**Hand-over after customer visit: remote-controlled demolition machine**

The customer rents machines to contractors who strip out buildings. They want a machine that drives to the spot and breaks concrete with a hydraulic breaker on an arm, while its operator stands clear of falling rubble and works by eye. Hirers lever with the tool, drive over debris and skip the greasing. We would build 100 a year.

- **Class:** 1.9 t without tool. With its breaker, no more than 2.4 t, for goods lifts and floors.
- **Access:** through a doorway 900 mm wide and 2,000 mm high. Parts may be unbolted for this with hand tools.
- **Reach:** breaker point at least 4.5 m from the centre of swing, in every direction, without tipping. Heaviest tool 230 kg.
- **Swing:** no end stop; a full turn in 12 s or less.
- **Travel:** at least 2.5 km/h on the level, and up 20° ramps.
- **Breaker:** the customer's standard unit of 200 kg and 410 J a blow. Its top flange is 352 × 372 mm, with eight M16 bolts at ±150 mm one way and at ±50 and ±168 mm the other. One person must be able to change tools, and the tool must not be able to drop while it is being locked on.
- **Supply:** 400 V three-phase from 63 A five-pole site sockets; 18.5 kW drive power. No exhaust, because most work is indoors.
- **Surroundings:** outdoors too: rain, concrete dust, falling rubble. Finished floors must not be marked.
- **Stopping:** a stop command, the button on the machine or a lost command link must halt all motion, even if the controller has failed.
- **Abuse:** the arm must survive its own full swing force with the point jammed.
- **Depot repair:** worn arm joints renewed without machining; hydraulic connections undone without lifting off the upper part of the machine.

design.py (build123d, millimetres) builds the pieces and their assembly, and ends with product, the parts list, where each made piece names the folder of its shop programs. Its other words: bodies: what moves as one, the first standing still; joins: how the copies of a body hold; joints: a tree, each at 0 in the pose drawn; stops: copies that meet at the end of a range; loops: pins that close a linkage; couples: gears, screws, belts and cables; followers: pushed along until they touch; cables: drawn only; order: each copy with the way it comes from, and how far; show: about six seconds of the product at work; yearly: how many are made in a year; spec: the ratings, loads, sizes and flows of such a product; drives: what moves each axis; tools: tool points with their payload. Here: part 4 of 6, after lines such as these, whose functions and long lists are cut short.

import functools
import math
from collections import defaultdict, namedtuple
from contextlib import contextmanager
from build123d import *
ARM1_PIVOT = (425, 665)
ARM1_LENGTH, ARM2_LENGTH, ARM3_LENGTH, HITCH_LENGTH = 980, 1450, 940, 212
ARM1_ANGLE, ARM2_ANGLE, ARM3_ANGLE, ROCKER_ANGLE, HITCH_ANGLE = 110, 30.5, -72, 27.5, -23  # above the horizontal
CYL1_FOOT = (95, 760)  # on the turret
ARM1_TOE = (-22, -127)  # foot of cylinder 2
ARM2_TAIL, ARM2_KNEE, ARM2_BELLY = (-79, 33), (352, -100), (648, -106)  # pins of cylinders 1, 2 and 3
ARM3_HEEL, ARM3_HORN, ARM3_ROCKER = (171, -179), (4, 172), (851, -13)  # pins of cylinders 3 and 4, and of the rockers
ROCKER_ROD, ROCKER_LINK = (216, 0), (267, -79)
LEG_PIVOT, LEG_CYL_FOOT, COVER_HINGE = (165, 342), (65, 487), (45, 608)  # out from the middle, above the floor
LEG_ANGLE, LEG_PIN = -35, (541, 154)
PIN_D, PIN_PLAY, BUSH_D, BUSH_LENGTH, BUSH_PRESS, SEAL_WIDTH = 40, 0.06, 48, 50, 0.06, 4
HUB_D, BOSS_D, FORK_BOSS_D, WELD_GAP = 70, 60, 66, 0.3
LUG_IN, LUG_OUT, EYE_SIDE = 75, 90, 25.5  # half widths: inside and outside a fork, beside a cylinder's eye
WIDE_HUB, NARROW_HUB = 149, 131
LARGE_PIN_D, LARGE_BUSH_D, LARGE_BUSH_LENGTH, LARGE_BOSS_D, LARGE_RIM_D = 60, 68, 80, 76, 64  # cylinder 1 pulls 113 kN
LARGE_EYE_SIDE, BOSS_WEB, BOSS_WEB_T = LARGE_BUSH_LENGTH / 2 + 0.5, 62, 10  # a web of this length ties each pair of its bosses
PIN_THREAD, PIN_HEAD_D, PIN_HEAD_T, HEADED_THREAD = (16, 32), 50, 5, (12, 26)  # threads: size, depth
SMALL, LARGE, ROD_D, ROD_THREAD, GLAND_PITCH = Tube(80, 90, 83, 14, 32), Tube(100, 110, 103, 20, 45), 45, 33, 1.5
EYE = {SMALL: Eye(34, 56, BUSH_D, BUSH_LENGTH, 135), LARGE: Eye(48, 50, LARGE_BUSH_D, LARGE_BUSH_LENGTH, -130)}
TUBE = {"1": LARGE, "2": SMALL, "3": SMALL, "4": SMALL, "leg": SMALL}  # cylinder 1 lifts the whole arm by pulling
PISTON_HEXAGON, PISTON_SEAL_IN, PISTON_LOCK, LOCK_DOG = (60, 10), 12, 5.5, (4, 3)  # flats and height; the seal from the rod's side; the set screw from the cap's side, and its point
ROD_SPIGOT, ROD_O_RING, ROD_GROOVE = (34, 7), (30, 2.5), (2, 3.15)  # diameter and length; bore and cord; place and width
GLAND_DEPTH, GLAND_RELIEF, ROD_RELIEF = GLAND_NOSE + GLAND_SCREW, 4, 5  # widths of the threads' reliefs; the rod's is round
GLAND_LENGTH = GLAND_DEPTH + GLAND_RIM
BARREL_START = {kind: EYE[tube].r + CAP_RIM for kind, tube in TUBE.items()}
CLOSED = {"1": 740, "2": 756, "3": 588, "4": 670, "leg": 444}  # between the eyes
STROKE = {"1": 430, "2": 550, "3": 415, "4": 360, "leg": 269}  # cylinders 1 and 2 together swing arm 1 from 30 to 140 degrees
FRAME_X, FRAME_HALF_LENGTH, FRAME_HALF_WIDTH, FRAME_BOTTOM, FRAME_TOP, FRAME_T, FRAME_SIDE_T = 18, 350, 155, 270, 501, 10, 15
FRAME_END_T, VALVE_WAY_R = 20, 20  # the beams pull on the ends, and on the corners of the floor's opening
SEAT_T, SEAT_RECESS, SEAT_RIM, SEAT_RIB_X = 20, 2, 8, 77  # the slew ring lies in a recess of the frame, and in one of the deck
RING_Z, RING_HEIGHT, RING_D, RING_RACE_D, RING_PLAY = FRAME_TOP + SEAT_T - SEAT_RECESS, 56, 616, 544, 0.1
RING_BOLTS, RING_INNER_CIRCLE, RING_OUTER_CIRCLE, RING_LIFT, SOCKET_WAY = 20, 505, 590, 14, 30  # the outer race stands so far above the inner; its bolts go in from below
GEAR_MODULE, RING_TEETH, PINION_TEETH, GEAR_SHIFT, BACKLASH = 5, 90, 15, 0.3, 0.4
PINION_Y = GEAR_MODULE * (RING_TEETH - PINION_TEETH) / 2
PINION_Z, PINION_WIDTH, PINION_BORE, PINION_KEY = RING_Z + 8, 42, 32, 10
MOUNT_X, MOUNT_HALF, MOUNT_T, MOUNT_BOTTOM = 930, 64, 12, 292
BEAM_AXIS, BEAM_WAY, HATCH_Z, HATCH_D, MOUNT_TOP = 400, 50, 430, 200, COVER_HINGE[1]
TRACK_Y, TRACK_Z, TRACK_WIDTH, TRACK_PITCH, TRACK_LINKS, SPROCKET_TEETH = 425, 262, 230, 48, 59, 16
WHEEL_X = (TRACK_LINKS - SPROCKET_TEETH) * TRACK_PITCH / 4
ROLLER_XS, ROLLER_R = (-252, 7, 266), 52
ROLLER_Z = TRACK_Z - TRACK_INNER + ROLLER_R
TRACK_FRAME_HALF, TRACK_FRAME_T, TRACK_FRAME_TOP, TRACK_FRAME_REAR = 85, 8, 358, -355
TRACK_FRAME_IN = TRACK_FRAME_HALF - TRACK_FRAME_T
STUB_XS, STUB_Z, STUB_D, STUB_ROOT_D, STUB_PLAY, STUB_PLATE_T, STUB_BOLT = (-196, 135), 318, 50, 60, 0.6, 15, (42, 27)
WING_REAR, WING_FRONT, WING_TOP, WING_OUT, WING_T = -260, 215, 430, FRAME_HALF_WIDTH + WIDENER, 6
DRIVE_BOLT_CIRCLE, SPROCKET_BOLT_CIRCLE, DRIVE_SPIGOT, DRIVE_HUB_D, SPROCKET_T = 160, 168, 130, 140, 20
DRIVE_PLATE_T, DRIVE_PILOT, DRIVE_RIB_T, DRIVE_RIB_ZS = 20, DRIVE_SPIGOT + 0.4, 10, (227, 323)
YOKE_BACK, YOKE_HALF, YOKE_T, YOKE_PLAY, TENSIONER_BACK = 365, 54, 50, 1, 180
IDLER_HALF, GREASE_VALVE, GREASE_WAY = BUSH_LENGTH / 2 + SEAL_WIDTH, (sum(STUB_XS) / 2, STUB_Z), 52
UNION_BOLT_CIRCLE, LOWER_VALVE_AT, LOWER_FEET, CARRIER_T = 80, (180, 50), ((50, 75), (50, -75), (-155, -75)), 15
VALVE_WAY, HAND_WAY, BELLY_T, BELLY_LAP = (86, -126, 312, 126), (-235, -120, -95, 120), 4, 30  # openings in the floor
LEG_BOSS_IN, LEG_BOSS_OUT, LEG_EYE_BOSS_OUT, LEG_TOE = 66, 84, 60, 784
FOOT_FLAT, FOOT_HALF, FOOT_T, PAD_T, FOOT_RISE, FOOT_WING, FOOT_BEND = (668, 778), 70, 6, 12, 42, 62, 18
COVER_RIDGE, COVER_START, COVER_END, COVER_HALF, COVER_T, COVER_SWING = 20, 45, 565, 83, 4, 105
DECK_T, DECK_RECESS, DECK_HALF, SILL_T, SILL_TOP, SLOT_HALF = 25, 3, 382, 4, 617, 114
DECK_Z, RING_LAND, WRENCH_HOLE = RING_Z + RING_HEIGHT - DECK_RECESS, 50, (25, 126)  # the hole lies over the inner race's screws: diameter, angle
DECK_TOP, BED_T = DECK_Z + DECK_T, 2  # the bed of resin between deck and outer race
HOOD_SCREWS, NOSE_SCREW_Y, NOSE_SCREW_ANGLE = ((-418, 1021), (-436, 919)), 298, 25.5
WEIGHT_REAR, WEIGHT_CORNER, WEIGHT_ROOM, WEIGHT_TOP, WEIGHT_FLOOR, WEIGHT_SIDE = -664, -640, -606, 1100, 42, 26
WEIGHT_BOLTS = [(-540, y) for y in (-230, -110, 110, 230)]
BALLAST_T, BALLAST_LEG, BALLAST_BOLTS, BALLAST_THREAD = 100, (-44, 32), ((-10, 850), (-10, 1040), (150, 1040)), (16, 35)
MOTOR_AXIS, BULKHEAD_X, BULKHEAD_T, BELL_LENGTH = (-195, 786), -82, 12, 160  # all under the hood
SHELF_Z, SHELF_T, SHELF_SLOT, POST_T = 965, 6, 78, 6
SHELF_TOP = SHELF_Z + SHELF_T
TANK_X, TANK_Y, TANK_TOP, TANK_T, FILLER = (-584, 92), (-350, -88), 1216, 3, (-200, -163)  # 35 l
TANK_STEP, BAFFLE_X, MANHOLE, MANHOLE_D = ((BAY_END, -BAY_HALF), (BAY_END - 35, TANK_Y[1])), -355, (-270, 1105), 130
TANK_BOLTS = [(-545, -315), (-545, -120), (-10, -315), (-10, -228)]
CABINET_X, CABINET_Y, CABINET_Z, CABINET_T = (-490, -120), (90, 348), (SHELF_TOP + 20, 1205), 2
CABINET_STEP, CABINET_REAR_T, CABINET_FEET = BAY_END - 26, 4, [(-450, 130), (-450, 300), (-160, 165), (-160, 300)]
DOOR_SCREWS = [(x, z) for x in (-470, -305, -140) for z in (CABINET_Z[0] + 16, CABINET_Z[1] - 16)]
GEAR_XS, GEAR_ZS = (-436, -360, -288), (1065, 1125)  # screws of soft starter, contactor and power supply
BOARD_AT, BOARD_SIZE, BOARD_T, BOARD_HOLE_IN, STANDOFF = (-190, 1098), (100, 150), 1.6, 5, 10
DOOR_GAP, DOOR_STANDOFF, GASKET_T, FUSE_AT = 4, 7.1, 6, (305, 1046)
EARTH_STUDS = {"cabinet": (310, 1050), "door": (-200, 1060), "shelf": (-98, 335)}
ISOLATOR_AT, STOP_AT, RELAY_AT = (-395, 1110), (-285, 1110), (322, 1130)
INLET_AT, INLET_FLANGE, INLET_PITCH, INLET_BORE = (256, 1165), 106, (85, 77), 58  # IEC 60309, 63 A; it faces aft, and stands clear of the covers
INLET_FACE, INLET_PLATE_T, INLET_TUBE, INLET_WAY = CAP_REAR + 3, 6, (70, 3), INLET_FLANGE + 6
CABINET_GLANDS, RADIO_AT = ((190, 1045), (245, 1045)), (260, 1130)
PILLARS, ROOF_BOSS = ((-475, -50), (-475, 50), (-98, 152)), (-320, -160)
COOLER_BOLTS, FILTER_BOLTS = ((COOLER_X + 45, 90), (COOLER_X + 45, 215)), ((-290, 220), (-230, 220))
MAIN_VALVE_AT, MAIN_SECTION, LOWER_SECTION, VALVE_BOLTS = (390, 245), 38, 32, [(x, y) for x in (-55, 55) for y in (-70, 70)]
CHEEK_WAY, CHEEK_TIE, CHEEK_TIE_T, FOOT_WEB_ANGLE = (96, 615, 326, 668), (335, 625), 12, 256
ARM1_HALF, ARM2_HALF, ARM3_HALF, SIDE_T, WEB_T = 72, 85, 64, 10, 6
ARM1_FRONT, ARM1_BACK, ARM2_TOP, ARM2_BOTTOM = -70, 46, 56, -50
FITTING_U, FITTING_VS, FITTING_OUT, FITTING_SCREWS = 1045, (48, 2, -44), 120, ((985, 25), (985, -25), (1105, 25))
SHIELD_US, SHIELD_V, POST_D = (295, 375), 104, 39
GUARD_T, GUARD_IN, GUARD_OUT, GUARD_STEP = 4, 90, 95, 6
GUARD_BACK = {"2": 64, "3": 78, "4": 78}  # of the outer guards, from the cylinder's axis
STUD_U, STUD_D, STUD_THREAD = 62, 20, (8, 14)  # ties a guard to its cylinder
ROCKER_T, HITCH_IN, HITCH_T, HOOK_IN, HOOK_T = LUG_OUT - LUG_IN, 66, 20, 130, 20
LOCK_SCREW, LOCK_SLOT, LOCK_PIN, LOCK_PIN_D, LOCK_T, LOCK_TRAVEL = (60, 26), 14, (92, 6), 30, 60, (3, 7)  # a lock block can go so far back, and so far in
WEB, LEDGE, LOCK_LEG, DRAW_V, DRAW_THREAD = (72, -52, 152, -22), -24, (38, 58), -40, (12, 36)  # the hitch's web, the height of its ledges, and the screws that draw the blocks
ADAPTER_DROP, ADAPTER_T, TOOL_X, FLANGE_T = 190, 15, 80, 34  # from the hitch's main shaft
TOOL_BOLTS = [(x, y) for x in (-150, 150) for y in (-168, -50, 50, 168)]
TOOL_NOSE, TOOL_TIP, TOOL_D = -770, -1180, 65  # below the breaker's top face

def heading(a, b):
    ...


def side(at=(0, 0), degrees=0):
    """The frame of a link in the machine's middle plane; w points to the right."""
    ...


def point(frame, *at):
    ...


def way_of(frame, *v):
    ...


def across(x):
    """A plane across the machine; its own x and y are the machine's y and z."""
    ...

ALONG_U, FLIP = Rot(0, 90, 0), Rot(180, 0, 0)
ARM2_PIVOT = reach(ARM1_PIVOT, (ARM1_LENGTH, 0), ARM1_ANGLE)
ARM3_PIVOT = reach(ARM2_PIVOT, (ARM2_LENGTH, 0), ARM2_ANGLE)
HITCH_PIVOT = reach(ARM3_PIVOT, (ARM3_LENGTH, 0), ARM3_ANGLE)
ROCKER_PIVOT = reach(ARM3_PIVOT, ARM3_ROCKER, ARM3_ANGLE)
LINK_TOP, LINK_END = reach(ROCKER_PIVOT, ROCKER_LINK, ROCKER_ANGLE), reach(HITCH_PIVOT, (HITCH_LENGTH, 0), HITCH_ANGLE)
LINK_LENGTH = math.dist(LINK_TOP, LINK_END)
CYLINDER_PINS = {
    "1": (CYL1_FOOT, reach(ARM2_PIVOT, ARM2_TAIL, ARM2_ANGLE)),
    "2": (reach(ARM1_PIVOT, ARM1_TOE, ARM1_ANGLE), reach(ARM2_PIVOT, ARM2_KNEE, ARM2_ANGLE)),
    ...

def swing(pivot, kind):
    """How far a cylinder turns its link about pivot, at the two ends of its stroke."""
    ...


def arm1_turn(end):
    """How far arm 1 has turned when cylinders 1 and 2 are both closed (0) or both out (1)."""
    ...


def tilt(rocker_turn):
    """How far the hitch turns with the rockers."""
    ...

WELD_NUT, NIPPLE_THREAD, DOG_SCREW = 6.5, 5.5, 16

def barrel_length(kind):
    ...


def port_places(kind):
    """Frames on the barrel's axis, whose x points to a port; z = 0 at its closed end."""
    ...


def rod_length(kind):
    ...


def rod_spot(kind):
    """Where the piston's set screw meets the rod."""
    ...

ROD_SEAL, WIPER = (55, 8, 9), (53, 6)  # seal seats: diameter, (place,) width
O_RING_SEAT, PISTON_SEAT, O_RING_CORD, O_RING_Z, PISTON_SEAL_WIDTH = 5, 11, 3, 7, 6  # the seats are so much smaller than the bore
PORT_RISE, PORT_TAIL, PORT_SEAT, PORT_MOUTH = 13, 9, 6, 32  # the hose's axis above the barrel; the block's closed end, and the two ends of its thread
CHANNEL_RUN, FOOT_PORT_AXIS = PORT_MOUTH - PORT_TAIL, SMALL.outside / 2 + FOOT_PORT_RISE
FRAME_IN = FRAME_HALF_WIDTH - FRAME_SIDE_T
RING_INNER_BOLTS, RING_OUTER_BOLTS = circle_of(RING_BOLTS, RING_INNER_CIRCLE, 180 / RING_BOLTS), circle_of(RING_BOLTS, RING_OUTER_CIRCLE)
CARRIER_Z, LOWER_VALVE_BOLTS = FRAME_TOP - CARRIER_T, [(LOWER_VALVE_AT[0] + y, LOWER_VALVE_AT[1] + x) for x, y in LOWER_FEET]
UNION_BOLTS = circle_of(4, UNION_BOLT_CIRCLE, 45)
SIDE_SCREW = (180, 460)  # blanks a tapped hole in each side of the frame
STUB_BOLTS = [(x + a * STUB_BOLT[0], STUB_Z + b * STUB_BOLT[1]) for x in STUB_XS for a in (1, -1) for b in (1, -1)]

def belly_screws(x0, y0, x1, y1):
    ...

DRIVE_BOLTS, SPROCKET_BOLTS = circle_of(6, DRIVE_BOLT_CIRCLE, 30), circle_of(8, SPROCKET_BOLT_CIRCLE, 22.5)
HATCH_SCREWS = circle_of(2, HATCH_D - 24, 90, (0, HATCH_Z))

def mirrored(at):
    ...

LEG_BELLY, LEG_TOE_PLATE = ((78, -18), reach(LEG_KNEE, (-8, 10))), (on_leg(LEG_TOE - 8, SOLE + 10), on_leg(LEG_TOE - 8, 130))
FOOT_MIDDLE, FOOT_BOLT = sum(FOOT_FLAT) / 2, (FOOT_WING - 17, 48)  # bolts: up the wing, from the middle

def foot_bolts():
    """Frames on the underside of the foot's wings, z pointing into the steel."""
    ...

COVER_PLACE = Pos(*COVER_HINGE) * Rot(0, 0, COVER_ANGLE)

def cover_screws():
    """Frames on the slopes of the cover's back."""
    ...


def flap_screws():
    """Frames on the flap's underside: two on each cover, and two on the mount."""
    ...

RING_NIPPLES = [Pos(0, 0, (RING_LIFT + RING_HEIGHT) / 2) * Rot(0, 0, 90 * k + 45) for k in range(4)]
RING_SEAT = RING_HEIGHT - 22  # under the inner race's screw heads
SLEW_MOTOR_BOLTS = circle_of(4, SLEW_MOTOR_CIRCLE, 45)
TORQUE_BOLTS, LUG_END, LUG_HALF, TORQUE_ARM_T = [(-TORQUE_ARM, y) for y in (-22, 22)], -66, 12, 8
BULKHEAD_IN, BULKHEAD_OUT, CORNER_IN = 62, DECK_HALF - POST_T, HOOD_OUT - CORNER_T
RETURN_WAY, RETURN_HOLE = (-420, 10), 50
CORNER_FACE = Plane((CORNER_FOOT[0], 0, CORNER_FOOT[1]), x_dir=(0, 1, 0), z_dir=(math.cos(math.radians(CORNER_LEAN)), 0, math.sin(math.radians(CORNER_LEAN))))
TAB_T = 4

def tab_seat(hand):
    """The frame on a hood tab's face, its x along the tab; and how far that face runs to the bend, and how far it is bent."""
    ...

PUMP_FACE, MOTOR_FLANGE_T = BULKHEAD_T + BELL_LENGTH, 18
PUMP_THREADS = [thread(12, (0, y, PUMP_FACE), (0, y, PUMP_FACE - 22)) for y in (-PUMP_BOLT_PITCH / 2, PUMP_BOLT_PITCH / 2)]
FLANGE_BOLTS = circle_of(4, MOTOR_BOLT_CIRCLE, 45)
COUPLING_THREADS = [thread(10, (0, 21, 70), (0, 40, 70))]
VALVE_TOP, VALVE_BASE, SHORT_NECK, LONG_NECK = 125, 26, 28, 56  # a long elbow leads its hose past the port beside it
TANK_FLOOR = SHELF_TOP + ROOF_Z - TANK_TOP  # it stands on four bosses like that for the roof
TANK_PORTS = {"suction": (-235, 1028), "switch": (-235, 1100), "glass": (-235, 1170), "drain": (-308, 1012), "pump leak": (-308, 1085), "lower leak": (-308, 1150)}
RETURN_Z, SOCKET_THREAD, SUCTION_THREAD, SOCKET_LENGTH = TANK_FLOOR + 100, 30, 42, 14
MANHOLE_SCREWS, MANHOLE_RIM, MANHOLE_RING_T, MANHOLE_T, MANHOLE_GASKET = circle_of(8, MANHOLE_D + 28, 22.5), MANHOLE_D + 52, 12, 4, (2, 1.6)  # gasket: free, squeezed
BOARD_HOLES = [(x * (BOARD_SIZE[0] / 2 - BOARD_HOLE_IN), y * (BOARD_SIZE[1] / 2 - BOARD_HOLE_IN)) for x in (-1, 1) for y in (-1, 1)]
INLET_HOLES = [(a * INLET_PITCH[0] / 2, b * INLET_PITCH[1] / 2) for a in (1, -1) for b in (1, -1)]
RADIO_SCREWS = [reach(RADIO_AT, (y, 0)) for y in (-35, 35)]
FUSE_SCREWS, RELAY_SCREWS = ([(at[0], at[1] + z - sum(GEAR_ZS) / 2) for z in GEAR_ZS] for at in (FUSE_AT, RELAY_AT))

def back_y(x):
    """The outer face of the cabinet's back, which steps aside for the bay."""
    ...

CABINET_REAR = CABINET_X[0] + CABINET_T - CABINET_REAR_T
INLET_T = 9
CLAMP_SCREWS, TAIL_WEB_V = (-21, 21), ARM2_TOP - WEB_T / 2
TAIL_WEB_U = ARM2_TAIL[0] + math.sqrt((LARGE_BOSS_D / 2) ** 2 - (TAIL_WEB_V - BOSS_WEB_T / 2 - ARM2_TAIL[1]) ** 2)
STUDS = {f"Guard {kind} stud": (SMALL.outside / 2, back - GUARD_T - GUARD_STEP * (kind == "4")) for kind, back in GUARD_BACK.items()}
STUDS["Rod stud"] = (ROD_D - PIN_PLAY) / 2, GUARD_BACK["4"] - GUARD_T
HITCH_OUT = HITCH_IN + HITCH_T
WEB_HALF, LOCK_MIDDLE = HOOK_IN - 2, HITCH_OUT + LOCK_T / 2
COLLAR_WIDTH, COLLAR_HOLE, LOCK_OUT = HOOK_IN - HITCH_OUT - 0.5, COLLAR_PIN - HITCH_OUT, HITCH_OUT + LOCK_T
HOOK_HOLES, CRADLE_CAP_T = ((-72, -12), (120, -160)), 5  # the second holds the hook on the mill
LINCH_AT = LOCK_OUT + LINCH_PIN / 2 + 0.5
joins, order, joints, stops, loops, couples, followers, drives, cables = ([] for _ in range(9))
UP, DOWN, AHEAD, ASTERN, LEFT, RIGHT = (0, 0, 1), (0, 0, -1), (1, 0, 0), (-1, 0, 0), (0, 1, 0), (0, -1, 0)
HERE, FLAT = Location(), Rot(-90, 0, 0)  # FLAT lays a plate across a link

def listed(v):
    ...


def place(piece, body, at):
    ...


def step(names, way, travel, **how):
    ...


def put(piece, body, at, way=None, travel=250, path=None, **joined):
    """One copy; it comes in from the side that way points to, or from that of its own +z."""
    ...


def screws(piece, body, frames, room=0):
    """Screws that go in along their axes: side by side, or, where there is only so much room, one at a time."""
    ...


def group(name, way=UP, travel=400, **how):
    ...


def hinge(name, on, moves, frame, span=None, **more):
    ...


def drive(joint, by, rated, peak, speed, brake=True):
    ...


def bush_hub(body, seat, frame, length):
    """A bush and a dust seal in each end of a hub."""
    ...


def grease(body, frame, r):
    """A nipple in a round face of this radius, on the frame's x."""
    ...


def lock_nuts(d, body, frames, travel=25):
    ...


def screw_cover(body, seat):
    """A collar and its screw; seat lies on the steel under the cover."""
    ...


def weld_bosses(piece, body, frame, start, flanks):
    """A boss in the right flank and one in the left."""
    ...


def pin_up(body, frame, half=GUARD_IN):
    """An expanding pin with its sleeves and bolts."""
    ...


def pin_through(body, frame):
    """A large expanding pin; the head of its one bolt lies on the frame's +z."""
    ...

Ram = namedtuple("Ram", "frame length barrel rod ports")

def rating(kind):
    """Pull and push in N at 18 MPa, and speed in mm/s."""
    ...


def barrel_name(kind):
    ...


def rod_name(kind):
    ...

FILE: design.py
def cylinder(kind, name, parent, on, to, way, foot_port=False):
    """One cylinder with its two joints and the loop that it closes. Its ports open toward each other, or with foot_port both toward its foot."""
    (foot, head), size, eye = CYLINDER_PINS[kind], TUBE[kind], EYE[TUBE[kind]]
    frame, length = parent * Pos(*foot) * Rot(0, 0, heading(foot, head)), math.dist(foot, head)
    case, ram, tube_end = f"{name} barrel", f"{name} rod", BARREL_START[kind] + barrel_length(kind)
    axial = lambda u: frame * Pos(u, 0, 0) * ALONG_U
    sized = lambda piece: f"Large {piece[0].lower()}{piece[1:]}" if size == LARGE else piece
    first, second = (axial(BARREL_START[kind]) * at for at in port_places(kind))
    elbow = sized("Cylinder port"), size.outside / 2 + PORT_RISE
    elbows = [("Foot port", FOOT_PORT_AXIS, first * Pos(0, 0, CHANNEL_RUN) * FLIP) if foot_port else (*elbow, first), (*elbow, second * FLIP)]
    out, shoulder, gland_at = way_of(frame, 1, 0, 0), length - eye.r - rod_length(kind), axial(tube_end - GLAND_DEPTH)
    hose_axes = [at * Pos(r, 0, 0) for _, r, at in elbows]
    foot_at = frame if way > 0 else frame * FLIP  # its +v side is that of the guards
    eye_at = foot_at * Pos(length, 0, 0) * Rot(0, 180, 0)
    with group(name, way_of(frame, 1 if kind == "3" else 0, way, 0)):
        tube = put(barrel_name(kind), case, axial(BARREL_START[kind]))
        for piece, _, at in elbows:
            put(piece, case, at, way_of(at, 1, 0, 0), 30, weld=tube)
        if kind in GUARD_BACK:
            put(f"Guard {kind} stud", case, foot_at * Pos(STUD_U, STUDS[f"Guard {kind} stud"][0]) * FLAT, travel=30, weld=tube)
        cap = put(sized("Cylinder cap"), case, axial(eye.r), -out, 30, weld=tube)  # once the barrel is honed
        foot_eye = put(sized("Cylinder eye"), case, foot_at, -out, 30, weld=cap)
        for at in hose_axes:
            put("Burst valve", case, at * Pos(0, 0, PORT_SEAT), travel=30)
        put(sized("Bush"), case, frame * Pos(0, 0, -eye.width / 2), travel=eye.width + 20, press=foot_eye)
        grease(case, foot_at * Rot(0, 0, eye.nipple), eye.r)
        with group(f"{name} ram", out, round(tube_end - shoulder) + 60):
            bar = put(rod_name(kind), ram, axial(shoulder))
            rod_eye = put(sized("Cylinder eye"), ram, eye_at, out, 30, weld=bar)
            if kind == "4":
                put("Rod stud", ram, eye_at * Pos(STUD_U, STUDS["Rod stud"][0]) * FLAT, travel=30, weld=bar)
            put(sized("Bush"), ram, frame * Pos(length, 0, -eye.width / 2), travel=eye.width + 20, press=rod_eye)
            grease(ram, eye_at * Rot(0, 0, eye.nipple), eye.r)
            with group(f"{name} gland", -out, round(tube_end - shoulder) + 90):
                gland = put(sized("Gland"), case, gland_at)
                put("Rod seal", case, gland_at * Pos(0, 0, ROD_SEAL[1]), -out, 30)
                put("Wiper", case, gland_at * Pos(0, 0, GLAND_LENGTH - WIPER[1]), out, 20, press=gland)
                put(sized("Gland O-ring"), case, gland_at * Pos(0, 0, O_RING_Z), -out, 20)
            put("Rod O-ring", ram, axial(shoulder - ROD_GROOVE[0] - ROD_GROOVE[1] / 2), -out, 50)
            piston = put(sized("Piston"), ram, axial(shoulder - size.piston), -out, 55)  # tightened to 560 N m, 100 kN; the large one to 840 N m, 150 kN
            put("Piston screw", ram, axial(shoulder) * Pos(rod_spot(kind)) * FLAT * Pos(0, 0, DOG_SCREW - LOCK_DOG[1]), travel=20)
            put(sized("Piston seal"), ram, axial(shoulder - PISTON_SEAL_IN - PISTON_SEAL_WIDTH / 2), -out, 30)
    span = [round(CLOSED[kind] - length, 2), round(CLOSED[kind] + STROKE[kind] - length, 2)]
    hinge(f"{name} swing", on, case, frame)
    joints.append({"name": f"{name} stroke", "type": "slide", "on": case, "moves": ram, "at": listed(gland_at.position), "axis": listed(out), "range": span})
    stops.extend({"joint": f"{name} stroke", "at": at, "between": [piston, end]} for at, end in zip(span, (cap, gland)))
    drive(f"{name} stroke", (tube, piston), *rating(kind))  # rated is its pull, peak its push, and the brake the holding valves and the burst valves in its ports
    loops.append({"between": [ram, to], "at": listed(point(frame, length, 0, 0)), "axis": listed(way_of(frame, 0, 0, 1))})
    return Ram(frame, length, case, ram, [at * Pos(0, 0, PORT_MOUTH) for at in hose_axes])


def guard_up(cyl, foot_guard, rod_guard, way):
    """The two channels that telescope over a cylinder, on its +v or -v side. Those on studs are screwed; the others are led inside them."""
    kind, foot_at = foot_guard.split()[1], cyl.frame if way > 0 else cyl.frame * FLIP
    pair = [(foot_guard, cyl.barrel, foot_at, f"Guard {kind} stud"), (rod_guard, cyl.rod, foot_at * Pos(cyl.length, 0, 0) * Rot(0, 180, 0), kind == "4" and "Rod stud")]
    for piece, body, at, stud in sorted(pair):
        put(piece, body, at, way_of(at, 0, 1, 0), 200)
        if stud:
            screws("Button screw M8x16", body, [at * Pos(STUD_U, STUDS[stud][1] + GUARD_T) * FLAT])


# ---------------------------------------------------------------- centre frame
ENDS = {"front": Pos(FRAME_X, 0, 0), "rear": Pos(FRAME_X, 0, 0) * Rot(0, 0, 180)}
HANDS = {"right": -1, "left": 1}
floor = put("Frame floor", "chassis", Pos(0, 0, FRAME_BOTTOM))
frame_sides = [put("Frame side", "chassis", side() * Pos(0, 0, -s * (FRAME_IN + FRAME_SIDE_T / 2)), (0, s, 0), weld=floor) for s in HANDS.values()]
frame_ends = [put("Frame end", "chassis", end * Location(across(FRAME_HALF_LENGTH - FRAME_END_T / 2)), weld=[floor, *frame_sides]) for end in ENDS.values()]
put("Valve carrier", "chassis", Pos(0, 0, CARRIER_Z), weld=frame_sides)
ring_seat = put("Ring seat", "chassis", Pos(0, 0, FRAME_TOP), weld=frame_sides + frame_ends)
for s, frame_side in zip(HANDS.values(), frame_sides):
    for x in (SEAT_RIB_X, -SEAT_RIB_X):
        put("Seat rib", "chassis", Pos(x, 0, 0) * Rot(0, 0, 90 - 90 * s) * Location(across(0)), (0, s, 0), weld=[ring_seat, frame_side])
leg_hubs = []
for (where, end), frame_end in zip(ENDS.items(), frame_ends):
    beam = end * Pos(FRAME_HALF_LENGTH, 0, 0)
    lower = put("Beam bottom", "chassis", beam, way_of(end, 1, 0, 0), weld=frame_end)
    upper = put("Beam top", "chassis", beam, UP, weld=[frame_end, lower])
    mount = end * Location(across(MOUNT_X))
    outward = way_of(mount, 0, 0, 1)
    with group(f"{where} mount", outward, 150):  # bored in line on its own, then welded to the beam
        mount_floor = put("Mount floor", "chassis", mount * Pos(0, MOUNT_BOTTOM + 6) * FLAT)
        walls = []
        for piece, w, face, beside in (("Mount front", 1, mount, []), ("Mount back", -1, mount * Rot(0, 180, 0), [lower, upper])):
            with group(f"{where} {piece.lower()}", outward * w, 60):
                walls.append(put(piece, "chassis", mount * Pos(0, 0, w * (MOUNT_HALF - MOUNT_T / 2)), weld=[mount_floor, *beside]))
                for at in mirrored(LEG_CYL_FOOT):
                    put("Mount boss", "chassis", face * Pos(*at, EYE_SIDE), outward * -w, 40, weld=walls[-1])
        put("Mount top", "chassis", mount * Pos(0, MOUNT_TOP) * FLAT, UP, 40, weld=walls)
        leg_hubs += [(put("Narrow hub", "chassis", at, travel=150, weld=walls), at) for at in (mount * Pos(*at) * Rot(0, 0, -90) for at in mirrored(LEG_PIVOT))]
for seat, at in leg_hubs:
    bush_hub("chassis", seat, at, NARROW_HUB)
    grease("chassis", at, HUB_D / 2)

# ---------------------------------------------------------------- slew and turret
step([place("Union body", "chassis", HERE), place("Union spindle", "turret", HERE)], UP, 300)
screws("Bolt M12x30", "chassis", [Pos(x, y, FRAME_BOTTOM) * FLIP for x, y in UNION_BOLTS])
ring_gear = place("Slew inner ring", "chassis", Pos(0, 0, RING_Z))
step([ring_gear, place("Slew outer ring", "turret", Pos(0, 0, RING_Z))], UP, 150)
for at in RING_NIPPLES:
    grease("turret", Pos(0, 0, RING_Z) * at, RING_D / 2)
screws("Cap screw M12x50", "chassis", [Pos(x, y, RING_Z + RING_SEAT) for x, y in RING_INNER_BOLTS])
on_flank = lambda at, s, out: side(at) * (HERE if s < 0 else FLIP) * Pos(0, 0, out)
for s in HANDS.values():
    put("Washer M12", "chassis", on_flank(SIDE_SCREW, s, FRAME_HALF_WIDTH), travel=20)
    screws("Bolt M12x25", "chassis", [on_flank(SIDE_SCREW, s, FRAME_HALF_WIDTH + 2.5)])
with group("turret weldment"):
    deck = put("Deck", "turret", Pos(0, 0, DECK_Z))
    with group("arm bracket"):  # bored in line on its own, then welded to the deck with a mandrel in each pair of bores
        ties = [put("Cheek tie", "turret", Location(across(CHEEK_TIE[0])), weld=deck)]
        cheeks, bosses = [], []
        for w, at in ((1, side(CYL1_FOOT)), (-1, side(CYL1_FOOT) * FLIP)):
            with group(f"{'right' if w > 0 else 'left'} cheek", (0, -w, 0), 60):
                cheeks.append(put("Cheek", "turret", side() * Pos(0, 0, w * (LUG_IN + LUG_OUT) / 2), weld=[deck, *ties]))
                bosses.append(put("Cheek boss", "turret", at * Pos(0, 0, LARGE_EYE_SIDE), (0, w, 0), 40, weld=cheeks[-1]))
        web_at = side(CYL1_FOOT, FOOT_WEB_ANGLE) * Pos(LARGE_BOSS_D / 2, 0) * FLAT
        put("Boss web", "turret", web_at, way_of(web_at, 1, 0, 0), 120, weld=cheeks + bosses)
    bulkhead = put("Bulkhead", "turret", Location(across(BULKHEAD_X + BULKHEAD_T / 2)), UP, weld=[deck, *cheeks])
    shelf = put("Shelf", "turret", Pos(0, 0, SHELF_Z), UP, weld=bulkhead)
    for (hand, s), piece in zip(HANDS.items(), ("Right corner", "Left corner")):
        with group(f"{hand} post weldment", (0, s, 0)):
            post = put("Post", "turret", side() * Pos(0, 0, -s * (BULKHEAD_OUT + POST_T / 2)), weld=[deck, shelf])
            for at in HOOD_SCREWS:
                put("Weld nut", "turret", on_flank(at, s, BULKHEAD_OUT) * FLIP, travel=10, weld=post)
            put("Cover pad", "turret", on_flank(HOOD_SCREWS[1], s, DECK_HALF), travel=10, weld=post)
        put("Sill", "turret", side() * Pos(0, 0, -s * (DECK_HALF + SILL_T / 2)), (0, s, 0), weld=deck)
        with group(f"{hand} corner weldment", (1, s, 0), 150):
            corner = put(piece, "turret", HERE, weld=deck)
            tab = put("Hood tab", "turret", tab_seat(s)[0], ASTERN, 60, weld=corner)
            put("Weld nut", "turret", tab_seat(s)[0] * Pos(0, 0, -TAB_T) * FLIP, travel=10, weld=tab)
            put("Cover pad", "turret", tab_seat(s)[0], travel=10, weld=tab)
            put("Lifting eye", "turret", Location(CORNER_FACE) * Pos(s * 330, 42) * Rot(0, 0, 180 - 45 * s), travel=60, weld=corner)
    step([place("Ring bed", "turret", Pos(0, 0, RING_Z + RING_HEIGHT))], DOWN, 0, in_place="poured")
    joins.append(["Ring bed-1", deck, "glue"])

screws("Bolt M12x60", "turret", [Pos(x, y, RING_Z + RING_LIFT) * FLIP for x, y in RING_OUTER_BOLTS])  # in service, each is slewed to the open corner between frame and track
put("Torque arm", "turret", Pos(0, 0, DECK_TOP), ASTERN, 120)
screws("Bolt M10x20", "turret", [Pos(x, y, DECK_TOP + TORQUE_ARM_T) for x, y in TORQUE_BOLTS], 60)
hinge("slew", "chassis", "turret", Pos(0, 0, RING_Z))
lower_valve = Location(Plane((*LOWER_VALVE_AT, CARRIER_Z), x_dir=LEFT, z_dir=DOWN))
put("Lower valve", "chassis", lower_valve, DOWN, 230)
screws("Cap screw M12x40", "chassis", [lower_valve * Pos(*at, VALVE_BASE) for at in LOWER_FEET])
for piece, way in (("Valve cover", VALVE_WAY), ("Belly cover", HAND_WAY)):
    put(piece, "chassis", Pos(0, 0, FRAME_BOTTOM), DOWN, 30)
    screws("Button screw M8x16", "chassis", [Pos(*at, FRAME_BOTTOM - BELLY_T) * FLIP for at in belly_screws(*way)])

# ---------------------------------------------------------------- tracks
grease_lines = []
for hand, s in HANDS.items():
    track = side() * Pos(0, 0, -s * TRACK_Y)
    outward = HERE if s < 0 else FLIP
    on_side = lambda at, out: side(at) * outward * Pos(0, 0, out)
    with group(f"{hand} wing weldment", (0, s, 0), 200):
        wing = put("Wing", "chassis", Pos(sum(STUB_XS) / 2, 0, 0) * Rot(0, 0, 90 - 90 * s))
        for at in STUB_BOLTS:
            put("Wing tube", "chassis", on_side(at, FRAME_HALF_WIDTH), (0, -s, 0), 60, weld=wing)
        for way in (1, -1):
            x = sum(STUB_XS) / 2 + way * (WING_FRONT - WING_REAR - WING_T - 8) / 2
            put("Wing gusset", "chassis", Pos(x, 0, 0) * Rot(0, 0, 90 - 90 * s) * Location(across(0)), DOWN, weld=wing)
    with group(f"{hand} stub weldment", (0, s, 0), 100):
        plate = put("Stub plate", "chassis", side() * Pos(0, 0, -s * (WING_OUT + STUB_PLATE_T / 2)))
        for x in STUB_XS:
            put("Stub axle", "chassis", Pos(x, 0, STUB_Z) * Rot(-90 * s, 0, 0), travel=30, weld=plate)
    screws("Bolt M16x180", "chassis", [on_side(at, WING_OUT + STUB_PLATE_T) for at in STUB_BOLTS])
    sprocket_at, idler_at = (track * Pos(x, TRACK_Z) * outward for x in (-WHEEL_X, WHEEL_X))
    with group(f"{hand} track unit", (0, s, 0)):
        top = put("Track frame top", "chassis", track * Pos(0, TRACK_FRAME_TOP) * FLAT)
        wall_at = track * Pos(TENSIONER_BACK, 0) * ALONG_U
        wall = put("Tensioner wall", "chassis", wall_at, DOWN, weld=top)
        between = [top, wall]
        for w in (s, -s):
            with group(f"{hand} track frame {'inside' if w == s else 'outside'}", (0, -w, 0), 100):
                flank = put("Track frame side", "chassis", track * Pos(0, 0, w * (TRACK_FRAME_HALF - TRACK_FRAME_T / 2)), weld=between)
                for v in (1, -1):
                    put("Yoke rail", "chassis", track * Pos(YOKE_BACK + 5, TRACK_Z + v * (YOKE_T / 2 + YOKE_PLAY + 4), w * (TRACK_FRAME_IN - 22)) * FLAT, (0, w, 0), 60, weld=flank)
                if w == s:
                    drive_plate = put("Drive plate", "chassis", track * Pos(-WHEEL_X, TRACK_Z, w * (TRACK_FRAME_HALF + DRIVE_PLATE_T / 2)), (0, -w, 0), 60, weld=flank)
                    ribs = [Location(Plane((-WHEEL_X, s * TRACK_Y, z), x_dir=AHEAD, z_dir=(0, 0, s))) for z in DRIVE_RIB_ZS]
                    between += [put("Drive rib", "chassis", at, (0, w, 0), 60, weld=[drive_plate, flank]) for at in ribs]
                    between += [put("Axle tube", "chassis", track * Pos(x, STUB_Z, -TRACK_FRAME_IN), (0, w, 0), 60, weld=flank) for x in STUB_XS]
        grease_valve = on_side(GREASE_VALVE, TRACK_Y + TRACK_FRAME_HALF)
        put("Grease valve", "chassis", grease_valve, travel=30)
        with group(f"{hand} idler set", AHEAD):
            put("Yoke", "chassis", track * Pos(WHEEL_X, TRACK_Z) * FLAT)
            put("Tensioner", "chassis", wall_at * Pos(0, TRACK_Z), ASTERN, 40)
            with group(f"{hand} idler wheel", AHEAD, 200):
                idler = put("Idler", f"{hand} idler", idler_at)
                put("Idler bush", f"{hand} idler", idler_at * Pos(0, 0, -BUSH_LENGTH / 2), travel=70, press=idler)
                for end in (idler_at, idler_at * FLIP):
                    put("Dust seal", f"{hand} idler", end * Pos(0, 0, BUSH_LENGTH / 2), travel=20, press=idler)
                put("Idler axle", "chassis", idler_at, travel=70)
            for end in (idler_at, idler_at * FLIP):
                screws("Bolt M16x45", "chassis", [end * Pos(0, 0, YOKE_HALF)])
        screws("Bolt M16x35", "chassis", [wall_at * Pos(0, TRACK_Z, -10) * FLIP])
        for k, x in enumerate(ROLLER_XS, 1):
            roller_at, body = track * Pos(x, ROLLER_Z), f"{hand} roller {k}"
            with group(f"{body} set", DOWN, 150):
                bush_hub(body, put("Roller", body, roller_at), roller_at, 2 * TRACK_FRAME_IN - 2)  # packed with grease for life
                put("Roller axle", "chassis", roller_at, travel=170)
            for end in (roller_at, roller_at * FLIP):
                screws("Bolt M16x35", "chassis", [end * Pos(0, 0, TRACK_FRAME_HALF)])
            hinge(body, "chassis", body, roller_at)
        unit = [place("Travel motor", "chassis", sprocket_at), place("Travel hub", f"{hand} sprocket", sprocket_at)]
        step(unit, (0, s, 0), 250)
        screws("Bolt M12x40", "chassis", [sprocket_at * Pos(x, y, -TRACK_FRAME_HALF - DRIVE_PLATE_T) * FLIP for x, y in DRIVE_BOLTS])
        sprocket = put("Sprocket", f"{hand} sprocket", sprocket_at, travel=120)
        screws("Bolt M12x35", f"{hand} sprocket", [sprocket_at * Pos(x, y, SPROCKET_T / 2) for x, y in SPROCKET_BOLTS])
        belt = place("Track", "chassis", track * Pos(0, TRACK_Z))
        step([belt], UP, 0, in_place="wound")
    put("Clamp bar", "chassis", track * Pos(0, 0, -s * (TRACK_FRAME_HALF + 5)), (0, s, 0), 60)
    screws("Bolt M20x45", "chassis", [track * Pos(x, STUB_Z) * outward * Pos(0, 0, TRACK_FRAME_HALF + 10) for x in STUB_XS])
    hinge(f"{hand} track", "chassis", f"{hand} sprocket", track * Pos(-WHEEL_X, TRACK_Z) * FLIP)
    hinge(f"{hand} idler", "chassis", f"{hand} idler", track * Pos(WHEEL_X, TRACK_Z) * FLIP)
    couples.append({"follows": f"{hand} idler", "drive": f"{hand} track", "between": [idler, sprocket], "belt": belt})
    drive(f"{hand} track", unit, 900, 1100, 380)  # 13 cm3 motor, 33:1
    grease_lines.append((grease_valve, wall_at))

# ---------------------------------------------------------------- outriggers
leg_cylinders = []
for where, end in ENDS.items():
    mount = end * Location(across(MOUNT_X))
    outward = way_of(mount, 0, 0, 1)
    halves = {hand: mount * Rot(0, 90 - 90 * s * round(outward.X), 0) for hand, s in HANDS.items()}
    flap = place("Flap", "chassis", mount)
    for (hand, half), s in zip(halves.items(), HANDS.values()):
        leg_name = f"{where} {hand} leg"
        leg, ahead = half * Pos(*LEG_PIVOT) * Rot(0, 0, LEG_ANGLE), HERE if way_of(half, 0, 0, 1).X > 0 else FLIP
        cyl = cylinder("leg", f"{leg_name} cylinder", half, "chassis", leg_name, 1, foot_port=True)
        put("Mount pin", "chassis", half * Pos(*LEG_CYL_FOOT) * (HERE if s * outward.X > 0 else FLIP) * Pos(0, 0, MOUNT_T / 2), outward, 140)
        foot = half * Pos(FOOT_MIDDLE, 0)
        with group(f"{leg_name} weldment", way_of(cyl.frame, 1, 0, 0), 900):
            flanks = [put("Leg side", leg_name, leg)]
            plates = [
                put(piece, leg_name, leg * Pos(*start) * Rot(0, 0, heading(start, stop)) * FLAT, way_of(leg, 0, 0, -1), 60, weld=flanks)
                for piece, (start, stop) in (("Leg belly", LEG_BELLY), ("Leg toe plate", LEG_TOE_PLATE))
            ]
            flanks.append(put("Leg other side", leg_name, leg, way_of(leg, 0, 0, -1), 60, weld=flanks + plates))
            weld_bosses("Leg boss", leg_name, leg, LEG_BOSS_IN, flanks)
            weld_bosses("Leg eye boss", leg_name, leg * Pos(*LEG_PIN), EYE_SIDE, flanks)
            put("Foot", leg_name, foot, DOWN, 80, weld=flanks)
            put("Foot pad", leg_name, foot, DOWN, 80)
            for at in foot_bolts():
                screws("Button screw M10x30", leg_name, [foot * at * Pos(0, 0, -PAD_T) * FLIP])
                lock_nuts(10, leg_name, [foot * at * Pos(0, 0, FOOT_T)], 13)
        for piece, at, w in (("Leg pivot pin", leg, LEG_BOSS_OUT), ("Leg eye pin", leg * Pos(*LEG_PIN), LEG_EYE_BOSS_OUT)):
            put(piece, leg_name, at * ahead, ASTERN, 2 * w + 5)
            put("Pin washer", leg_name, at * ahead * Pos(0, 0, w), travel=20)
            screws("Bolt M12x25", leg_name, [at * ahead * Pos(0, 0, w + PIN_HEAD_T)])
        cover, cover_name = half * COVER_PLACE, f"{leg_name} cover"
        with group(f"{cover_name} weldment", way_of(cover, 0, 1, 0), 200):
            lid = put("Leg cover", cover_name, cover)
            for at in cover_screws():
                put("Weld nut", cover_name, cover * at * Pos(0, 0, -COVER_T) * FLIP, travel=10, weld=lid)
        hinge(leg_name, "chassis", leg_name, leg, swing(LEG_PIVOT, "leg"))
        hinge(cover_name, "chassis", cover_name, cover, (0, COVER_SWING), flexes=flap)  # the rubber bends over its free width, not about one line
        followers.append({"joint": cover_name, "between": [lid, flanks[0]], "toward": -1})
        leg_cylinders.append((where, half, cyl))
    put("Hatch", "chassis", mount * Pos(0, 0, MOUNT_HALF), travel=30)
    screws("Button screw M8x16", "chassis", [mount * Pos(x, y, MOUNT_HALF + 4) for x, y in HATCH_SCREWS])
    step([flap], UP, 100)
    for at in (mount * at for at in flap_screws()):
        screw_cover("chassis" if abs(at.position.Y) < 1 else f"{where} {'left' if at.position.Y > 0 else 'right'} leg cover", at)

# ---------------------------------------------------------------- arm 1, cylinder 1
arm1, arm2, arm3 = side(ARM1_PIVOT, ARM1_ANGLE), side(ARM2_PIVOT, ARM2_ANGLE), side(ARM3_PIVOT, ARM3_ANGLE)
rocker, hitch, link = side(ROCKER_PIVOT, ROCKER_ANGLE), side(HITCH_PIVOT, HITCH_ANGLE), side(LINK_TOP, heading(LINK_TOP, LINK_END))


def weld_box(name, frame, half, webs, laid=()):
    """Two flanks with the webs between them; some may be laid already."""
    flanks = [put(f"{name.capitalize()} side", name, frame * Pos(0, 0, half - SIDE_T / 2), weld=laid)]
    plates = [put(piece, name, frame, way_of(frame, 0, 0, -1), 60, weld=[*flanks, *laid]) for piece in webs]
    return flanks + [put(f"{name.capitalize()} side", name, frame * Pos(0, 0, SIDE_T / 2 - half), way_of(frame, 0, 0, -1), 60, weld=[*plates, *laid])]


def weld_hubs(body, flanks, hubs):
    """Each hub is (frame, length, the way that its nipple points)."""
    hubs = [(at * Rot(0, 0, clock), length) for at, length, clock in hubs]
    seats = [put("Wide hub" if length == WIDE_HUB else "Narrow hub", body, at, travel=170, weld=flanks) for at, length in hubs]
    for seat, (at, length) in zip(seats, hubs):
        bush_hub(body, seat, at, length)
        grease(body, at, HUB_D / 2)
    return seats


cyl1 = cylinder("1", "cylinder 1", side(), "turret", "arm 2", -1)
pin_through("turret", cyl1.frame * FLIP)  # from the left, over the main valve
with group("arm 1 weldment", (1, 0, 1)):
    flanks = weld_box("arm 1", arm1, ARM1_HALF, ["Arm 1 front", "Arm 1 back"])
    weld_bosses("Long boss", "arm 1", arm1 * Pos(*ARM1_TOE), EYE_SIDE, flanks)
    _, top_hub = weld_hubs("arm 1", flanks, [(arm1, WIDE_HUB, 210), (arm1 * Pos(ARM1_LENGTH, 0), WIDE_HUB, 225)])
    joins.extend([top_hub, web, "weld"] for web in ("Arm 1 front-1", "Arm 1 back-1"))
pin_up("turret", arm1)

# ---------------------------------------------------------------- power unit
facing_left = lambda at, y: Pos(at[0], y, at[1]) * FLAT
return_socket = facing_left((RETURN_WAY[0], RETURN_Z), TANK_Y[1])
tank_socket = {name: Location(across(TANK_X[1])) * Pos(*at) for name, at in TANK_PORTS.items()}
manhole = side(MANHOLE) * Pos(0, 0, -TANK_Y[0])
with group("tank"):
    shell = [put("Tank bottom", "turret", Pos(0, 0, TANK_FLOOR))]
    inner_wall = put("Tank inner wall", "turret", HERE, UP, 60, weld=shell)
    put("Tank baffle", "turret", Location(across(BAFFLE_X)), RIGHT, 60, weld=[*shell, inner_wall])
    outer_wall = put("Tank outer wall", "turret", HERE, UP, 260, weld=[*shell, inner_wall])
    tank_top = put("Tank top", "turret", Pos(0, 0, TANK_TOP - TANK_T), UP, 60, weld=[inner_wall, outer_wall])
    for name, at in tank_socket.items():
        put("Suction socket" if name == "suction" else "Tank socket", "turret", at, travel=30, weld=outer_wall)
    put("Tank socket", "turret", return_socket, travel=30, weld=inner_wall)
    put("Manhole ring", "turret", manhole, travel=30, weld=outer_wall)
    put("Filler neck", "turret", Pos(*FILLER, TANK_TOP), travel=30, weld=tank_top)
    put("Tank boss", "turret", Pos(*ROOF_BOSS, TANK_TOP), travel=30, weld=tank_top)
    for at in TANK_BOLTS:
        put("Tank boss", "turret", Pos(*at, TANK_FLOOR) * FLIP, travel=30, weld=shell)
    for piece, name, travel in (("Strainer", "suction", 240), ("Level switch", "switch", 120), ("Sight glass", "glass", 20), ("Drain plug", "drain", 20)):
        put(piece, "turret", tank_socket[name], travel=travel)
    cover = manhole * Pos(0, 0, MANHOLE_RING_T + MANHOLE_GASKET[1])
    put("Manhole gasket", "turret", cover * Pos(0, 0, -MANHOLE_GASKET[1] / 2), travel=20)
    put("Manhole cover", "turret", cover, travel=20)
    screws("Bolt M6x16", "turret", [cover * Pos(*at, MANHOLE_T) for at in MANHOLE_SCREWS])
screws("Bolt M8x16", "turret", [Pos(*at, SHELF_Z) * FLIP for at in TANK_BOLTS])

motor = Pos(BULKHEAD_X, *MOTOR_AXIS) * Location(Plane.YZ)
pump = motor * Pos(0, 0, PUMP_FACE)
put("Bell housing", "turret", motor, RIGHT, 400)
put("Centring ring", "turret", motor, ASTERN, 40)
with group("motor set", ASTERN, 700):
    power = [place("Motor", "turret", motor), place("Motor rotor", "pump shaft", motor)]
    step(power, ASTERN, 0)
    put("Coupling", "pump shaft", motor, travel=70)
    screws("Set screw M10x16", "pump shaft", [motor * Pos(COUPLING_THREADS[0]["from"]) * FLAT * Pos(0, 0, 16)])
screws("Bolt M16x55", "turret", [motor * Pos(*at, -MOTOR_FLANGE_T) * FLIP for at in FLANGE_BOLTS], 58)
step([place("Pump", "turret", pump), place("Pump shaft", "pump shaft", pump)], AHEAD, 0, path=[[110, 0, 0], [0, 0, 700]])
screws("Bolt M12x35", "turret", [pump * Pos(*t["from"][:2], 14) for t in PUMP_THREADS])
hinge("pump", "turret", "pump shaft", motor)
drive("pump", power, 121, 300, 8760, False)  # 18.5 kW at 1460 rpm

pinion_at, slew_motor = Pos(0, PINION_Y, PINION_Z) * Rot(0, 0, 90), Pos(0, PINION_Y, DECK_TOP)
with group("slew drive", UP, 150):
    slew_unit = [place("Slew motor", "turret", slew_motor), place("Slew motor shaft", "pinion", pinion_at)]
    step(slew_unit, UP, 0)
    pinion = put("Pinion", "pinion", pinion_at, DOWN, 60)
    put("Pin washer", "pinion", pinion_at * FLIP, travel=20)
    screws("Bolt M12x25", "pinion", [pinion_at * FLIP * Pos(0, 0, PIN_HEAD_T)])
screws("Cap screw M12x30", "turret", [slew_motor * Pos(x, y, 14) for x, y in SLEW_MOTOR_BOLTS])
hinge("pinion", "turret", "pinion", pinion_at)
couples.append({"follows": "pinion", "drive": "slew", "ratio": -RING_TEETH / PINION_TEETH, "between": [pinion, ring_gear]})
drive("slew", slew_unit, 2400, 3000, 36)  # 250 cm3 at 14.6 MPa, 6:1; more would bend arm 1 when the point is jammed

main_valve = Pos(*MAIN_VALVE_AT, DECK_TOP)
put("Main valve", "turret", main_valve, UP, 400)
screws("Bolt M12x45", "turret", [main_valve * Pos(*at, -DECK_T) * FLIP for at in VALVE_BOLTS])
for at in PILLARS:
    put("Pillar", "turret", Pos(*at, SHELF_TOP), UP, 60)
    screws("Bolt M8x20", "turret", [Pos(*at, SHELF_Z) * FLIP])
put("Grommet", "turret", Pos(*RETURN_WAY, SHELF_Z), UP, 20)
put("Filter", "turret", HERE, LEFT, 300)
screws("Button screw M8x20", "turret", [Pos(*at, SHELF_TOP) for at in FILTER_BOLTS])


def earth_stud(at, t):
    """A bolt of its own through bare metal of this thickness; the lugs go under its head and its nut."""
    screws("Bolt M6x16", "turret", [at])
    lock_nuts(6, "turret", [at * Pos(0, 0, -t) * FLIP], 16)
    return at * Pos(0, 0, 4), at * Pos(0, 0, -16) * FLIP


back_wall, door_face = lambda x: back_y(x) + CABINET_T, CABINET_Y[1] + DOOR_GAP + CABINET_T
board = facing_left(BOARD_AT, back_wall(BOARD_AT[0]) + STANDOFF) * Rot(0, 0, 180)
cabinet_front, cabinet_rear = Location(across(CABINET_X[1])), Location(across(CABINET_REAR))
inlet = Location(across(INLET_FACE)) * Pos(*INLET_AT) * FLIP
earth = {"shelf": earth_stud(Pos(*EARTH_STUDS["shelf"], SHELF_TOP), SHELF_T)}
with group("cabinet", UP, 300):
    back = put("Cabinet back", "turret", HERE)
    shell = [put("Cabinet top", "turret", HERE, UP, 60, weld=back), put("Cabinet floor", "turret", HERE, DOWN, 60, weld=back), back]
    rear = put("Cabinet rear", "turret", cabinet_rear, ASTERN, 60, weld=shell)
    neck = put("Inlet tube", "turret", cabinet_rear * Pos(*INLET_AT) * FLIP, travel=30, weld=rear)
    put("Inlet plate", "turret", inlet, travel=30, weld=neck)
    put("Cabinet front", "turret", cabinet_front * Pos(0, 0, -CABINET_T), AHEAD, 60, weld=shell)
    for at in DOOR_SCREWS:
        put("Clinch standoff M4x6", "turret", facing_left(at, CABINET_Y[1] - CABINET_T), RIGHT, 10, press=shell[at[1] < STOP_AT[1]])
    earth["cabinet"] = earth_stud(cabinet_front * Pos(*EARTH_STUDS["cabinet"]), CABINET_T)
    for at in CABINET_FEET:
        put("Rubber mount", "turret", Pos(*at, SHELF_TOP), DOWN, 30)
    screws("Button screw M8x10", "turret", [Pos(*at, CABINET_Z[0] + CABINET_T) for at in CABINET_FEET], 45)
    put("Radio receiver", "turret", cabinet_front * Pos(*RADIO_AT), travel=60)
    screws("Cap screw M5x10", "turret", [cabinet_front * Pos(*at, -CABINET_T) * FLIP for at in RADIO_SCREWS])
    for piece, x in zip(("Soft starter", "Contactor", "Power supply"), GEAR_XS):
        put(piece, "turret", facing_left((x, sum(GEAR_ZS) / 2), back_wall(x)), travel=300)
    screws("Cap screw M5x10", "turret", [facing_left((x, z), back_y(x)) * FLIP for x in GEAR_XS for z in GEAR_ZS])
    fuse = cabinet_rear * Pos(*FUSE_AT, CABINET_REAR_T)
    put("Circuit breaker", "turret", fuse, path=[[10, 0, 0], [0, 0, 22], [0, 120, 0]])
    screws("Cap screw M5x10", "turret", [cabinet_rear * Pos(*at) * FLIP for at in FUSE_SCREWS])
    for at in BOARD_HOLES:
        put("Standoff", "turret", board * Pos(*at, -STANDOFF), travel=30)
    screws("Cap screw M3x6", "turret", [board * Pos(*at, -STANDOFF - CABINET_T) * FLIP for at in BOARD_HOLES])
    put("Control board", "turret", board, travel=300)
    screws("Cap screw M3x6", "turret", [board * Pos(*at, BOARD_T) for at in BOARD_HOLES])
    for at in CABINET_GLANDS:
        put("Cable gland", "turret", cabinet_front * Pos(*at), travel=40)
        put("Gland nut", "turret", cabinet_front * Pos(*at), path=[[-25, 0, 0], [0, 0, 50], [0, 250, 0]])
    relay = cabinet_front * Pos(*RELAY_AT, -CABINET_T) * FLIP
    put("Safety relay", "turret", relay, LEFT, 60)
    screws("Cap screw M5x10", "turret", [cabinet_front * Pos(*at) for at in RELAY_SCREWS])
    put("Door gasket", "turret", side() * Pos(0, 0, -CABINET_Y[1] - (DOOR_GAP + GASKET_T) / 2), LEFT, 30)
    with group("cabinet door", LEFT, 120):
        put("Cabinet door", "turret", side() * Pos(0, 0, -door_face))
        for front, back, at in (("Isolator handle", "Isolator", ISOLATOR_AT), ("Stop button", "Stop contacts", STOP_AT)):
            put(front, "turret", facing_left(at, door_face), travel=30)
            put(back, "turret", facing_left(at, door_face), RIGHT, 30)
        earth["door"] = earth_stud(facing_left(EARTH_STUDS["door"], door_face), CABINET_T)
    screws("Cap screw M4x8", "turret", [facing_left(at, door_face) for at in DOOR_SCREWS])
screws("Bolt M8x14", "turret", [Pos(*at, SHELF_Z) * FLIP for at in CABINET_FEET], 45)
put("Cooler", "turret", HERE, ASTERN, 300)
screws("Button screw M8x20", "turret", [Pos(*at, SHELF_TOP) for at in COOLER_BOLTS])
with group("counterweight set", path=[[-170, 0, 0], [0, 0, 750]]):
    put("Counterweight", "turret", HERE)
    put("Ballast", "turret", Location(across(WEIGHT_ROOM)), travel=200)
    screws("Bolt M16x130", "turret", [Location(across(WEIGHT_ROOM + BALLAST_T)) * Pos(*at) for at in BALLAST_BOLTS])
screws("Bolt M16x55", "turret", [Pos(x, y, DECK_Z) * FLIP for x, y in WEIGHT_BOLTS])
put("Mains inlet", "turret", inlet, travel=60)
screws("Cap screw M6x16", "turret", [inlet * Pos(*at, INLET_T) for at in INLET_HOLES])

# ---------------------------------------------------------------- arm 2, cylinders 2 and 3
fitting_frames = {s: arm2 * Pos(FITTING_U, 0) * (Rot(0, -90, 0) if s < 0 else Rot(0, 90, 0)) for s in HANDS.values()}
with group("arm 2 weldment", way_of(arm1, 1, 0, 0)):
    with group("arm 2 top with nuts"):
        top = put("Arm 2 top", "arm 2", arm2 * Pos(0, ARM2_TOP - WEB_T) * FLAT)
        for u in SHIELD_US:
            put("Weld nut", "arm 2", arm2 * Pos(u, ARM2_TOP - WEB_T) * FLAT * FLIP, travel=10, weld=top)
    flanks = weld_box("arm 2", arm2, ARM2_HALF, ["Arm 2 bottom"], [top])
    for piece, at, start in (("Fork boss", (0, 0), LUG_IN), ("Fork boss", (ARM2_LENGTH, 0), LUG_IN), ("Guard boss", ARM2_KNEE, EYE_SIDE), ("Long boss", ARM2_BELLY, EYE_SIDE)):
        weld_bosses(piece, "arm 2", arm2 * Pos(*at), start, flanks)
    bosses = weld_bosses("Tail boss", "arm 2", arm2 * Pos(*ARM2_TAIL), LARGE_EYE_SIDE, flanks)
    put("Boss web", "arm 2", arm2 * Pos(TAIL_WEB_U, TAIL_WEB_V) * FLAT, travel=60, weld=[top, *flanks, *bosses])
pin_up("arm 2", arm2)
pin_through("arm 2", arm2 * Pos(*ARM2_TAIL))

cyl2 = cylinder("2", "cylinder 2", side(), "arm 1", "arm 2", -1, foot_port=True)
guard_up(cyl2, "Guard 2 outer", "Guard 2 inner", -1)
pin_up("arm 1", cyl2.frame, GUARD_OUT)
pin_up("arm 2", arm2 * Pos(*ARM2_KNEE))
cyl3 = cylinder("3", "cylinder 3", side(), "arm 2", "arm 3", -1, foot_port=True)
guard_up(cyl3, "Guard 3 outer", "Guard 3 inner", -1)
pin_up("arm 2", cyl3.frame, GUARD_OUT)

# ---------------------------------------------------------------- arm 3, cylinder 4, linkage
with group("arm 3 weldment", way_of(arm2, 1, 0, 0)):
    flanks = weld_box("arm 3", arm3, ARM3_HALF, ["Arm 3 back", "Arm 3 belly"])
    for at in (ARM3_HEEL, ARM3_HORN):
        weld_bosses("Guard boss", "arm 3", arm3 * Pos(*at), EYE_SIDE, flanks)
    weld_hubs("arm 3", flanks, [(arm3, WIDE_HUB, 150), (arm3 * Pos(*ARM3_ROCKER), WIDE_HUB, 90), (arm3 * Pos(ARM3_LENGTH, 0), NARROW_HUB, 300)])
pin_up("arm 2", arm3)
pin_up("arm 3", arm3 * Pos(*ARM3_HEEL))
cyl4 = cylinder("4", "cylinder 4", side(), "arm 3", "rocker", 1)
for hand, s in HANDS.items():
    with group(f"{hand} rocker", (0, s, 0), 100):
        plate = put("Rocker", "rocker", rocker * Pos(0, 0, -s * (LUG_IN + ROCKER_T / 2)))
        put("Spacer boss", "rocker", rocker * Pos(*ROCKER_ROD) * (HERE if s < 0 else FLIP) * Pos(0, 0, EYE_SIDE), (0, -s, 0), 30, weld=plate)
pin_up("rocker", rocker)
guard_up(cyl4, "Guard 4 inner", "Guard 4 outer", 1)
pin_up("arm 3", cyl4.frame)
pin_up("rocker", rocker * Pos(*ROCKER_ROD), GUARD_OUT)
with group("link weldment", way_of(link, 1, 1, 0), 200):
    weld_hubs("link", [put("Link bar", "link", link)], [(link, WIDE_HUB, 90), (link * Pos(LINK_LENGTH, 0), NARROW_HUB, 90)])
pin_up("rocker", link)
with group("hitch weldment", way_of(hitch, 0, -1, 0), 200):
    web = put("Hitch web", "hitch", hitch * FLAT)
    flanks = [put("Hitch side", "hitch", hitch * Pos(0, 0, w * (HITCH_IN + HITCH_T / 2)), way_of(hitch, 0, 1, 0), 60, weld=web) for w in (1, -1)]
    for flank, end in zip(flanks, (HERE, FLIP)):
        for u in (0, HITCH_LENGTH):
            put("Hitch bush", "hitch", hitch * Pos(u, 0) * end * Pos(0, 0, HITCH_IN), travel=40, press=flank)
for u, clock in ((0, 180), (HITCH_LENGTH, 0)):
    shaft = put("Hitch shaft", "hitch", hitch * Pos(u, 0), travel=320)
    for end in (HERE, FLIP):
        collar = hitch * Pos(u, 0) * Rot(0, 0, clock) * end * Pos(0, 0, HITCH_OUT)
        collar_copy = put("Shaft collar", "hitch", collar, travel=90)
        put("Spring pin", "hitch", collar * Pos(0, 0, COLLAR_HOLE) * ALONG_U, travel=70, press=[shaft, collar_copy])
hinge("arm 1", "turret", "arm 1", arm1, map(arm1_turn, (1, 0)))  # by cylinders 1 and 2 together
hinge("arm 2", "arm 1", "arm 2", arm2, swing(ARM2_PIVOT, "2"))
hinge("arm 3", "arm 2", "arm 3", arm3, swing(ARM3_PIVOT, "3"))
hinge("tool tilt", "arm 3", "hitch", hitch, map(tilt, swing(ROCKER_PIVOT, "4")))  # all of it once cylinder 3 is 100 mm out; closer in, the breaker can strike the machine
hinge("rocker", "arm 3", "rocker", rocker)
hinge("link", "rocker", "link", link)
loops.append({"between": ["link", "hitch"], "at": listed(point(hitch, HITCH_LENGTH, 0, 0)), "axis": listed(RIGHT)})

# ---------------------------------------------------------------- breaker
tool = Pos(HITCH_PIVOT[0] + TOOL_X, 0, HITCH_PIVOT[1] - ADAPTER_DROP - ADAPTER_T)
with group("breaker", turn={"at": listed(hitch.position), "axis": listed(LEFT), "angle": 22}, path=[[-40, 0, 40], [-70, 0, 0], [0, 0, -400]]):
    adapter = put("Adapter plate", "hitch", tool)
    for w in (1, -1):
        hook = put("Adapter hook", "hitch", side(HITCH_PIVOT) * Pos(0, 0, w * (HOOK_IN + HOOK_T / 2)), UP, 60, weld=adapter)  # on a jig with both shafts
        put("Cradle cap", "hitch", hitch * Pos(HITCH_LENGTH, 0, w * (HOOK_IN + HOOK_T + CRADLE_CAP_T / 2)), (0, -w, 0), 30, weld=hook)
    breaker = [place("Breaker", "hitch", tool), place("Breaker point", "point", tool)]
    step(breaker, DOWN, 100)
    screws("Bolt M16x70", "hitch", [tool * Pos(x, y, ADAPTER_T) for x, y in TOOL_BOLTS])
    lock_nuts(16, "hitch", [tool * Pos(x, y, -FLANGE_T) * FLIP for x, y in TOOL_BOLTS])
for w in (1, -1):
    put("Lock block", "hitch", hitch * Pos(0, 0, w * LOCK_MIDDLE), way_of(hitch, 0, 0, w), 100)
lock_pin = put("Lock pin", "hitch", hitch * Pos(*LOCK_PIN), travel=340)
for w, end in ((1, HERE), (-1, FLIP)):
    screws("Cap screw M12x60", "hitch", [hitch * Pos(LOCK_LEG[0], DRAW_V, w * LOCK_MIDDLE) * Rot(0, -90, 0)])  # 40 N m draws the cradle up with 33 kN; tightened again as it wears
    put("Washer M12", "hitch", hitch * Pos(*LOCK_SCREW) * end * Pos(0, 0, LOCK_OUT), travel=20)
    screws("Bolt M12x80", "hitch", [hitch * Pos(*LOCK_SCREW) * end * Pos(0, 0, LOCK_OUT + 2.5)])
for w in (1, -1):
    put("Linch pin", "hitch", hitch * Pos(*LOCK_PIN, w * LINCH_AT) * FLAT * Pos(0, 0, LOCK_PIN_D / 2), travel=55, snap=lock_pin)
joints.append({"name": "blow", "type": "slide", "on": "hitch", "moves": "point", "at": listed(point(tool, 0, 0, TOOL_NOSE)), "axis": listed(DOWN), "range": [0, 30]})
drive("blow", breaker, 13000, 13700, 600, False)

# ---------------------------------------------------------------- hose clamps, fittings and shields
clamps = {}
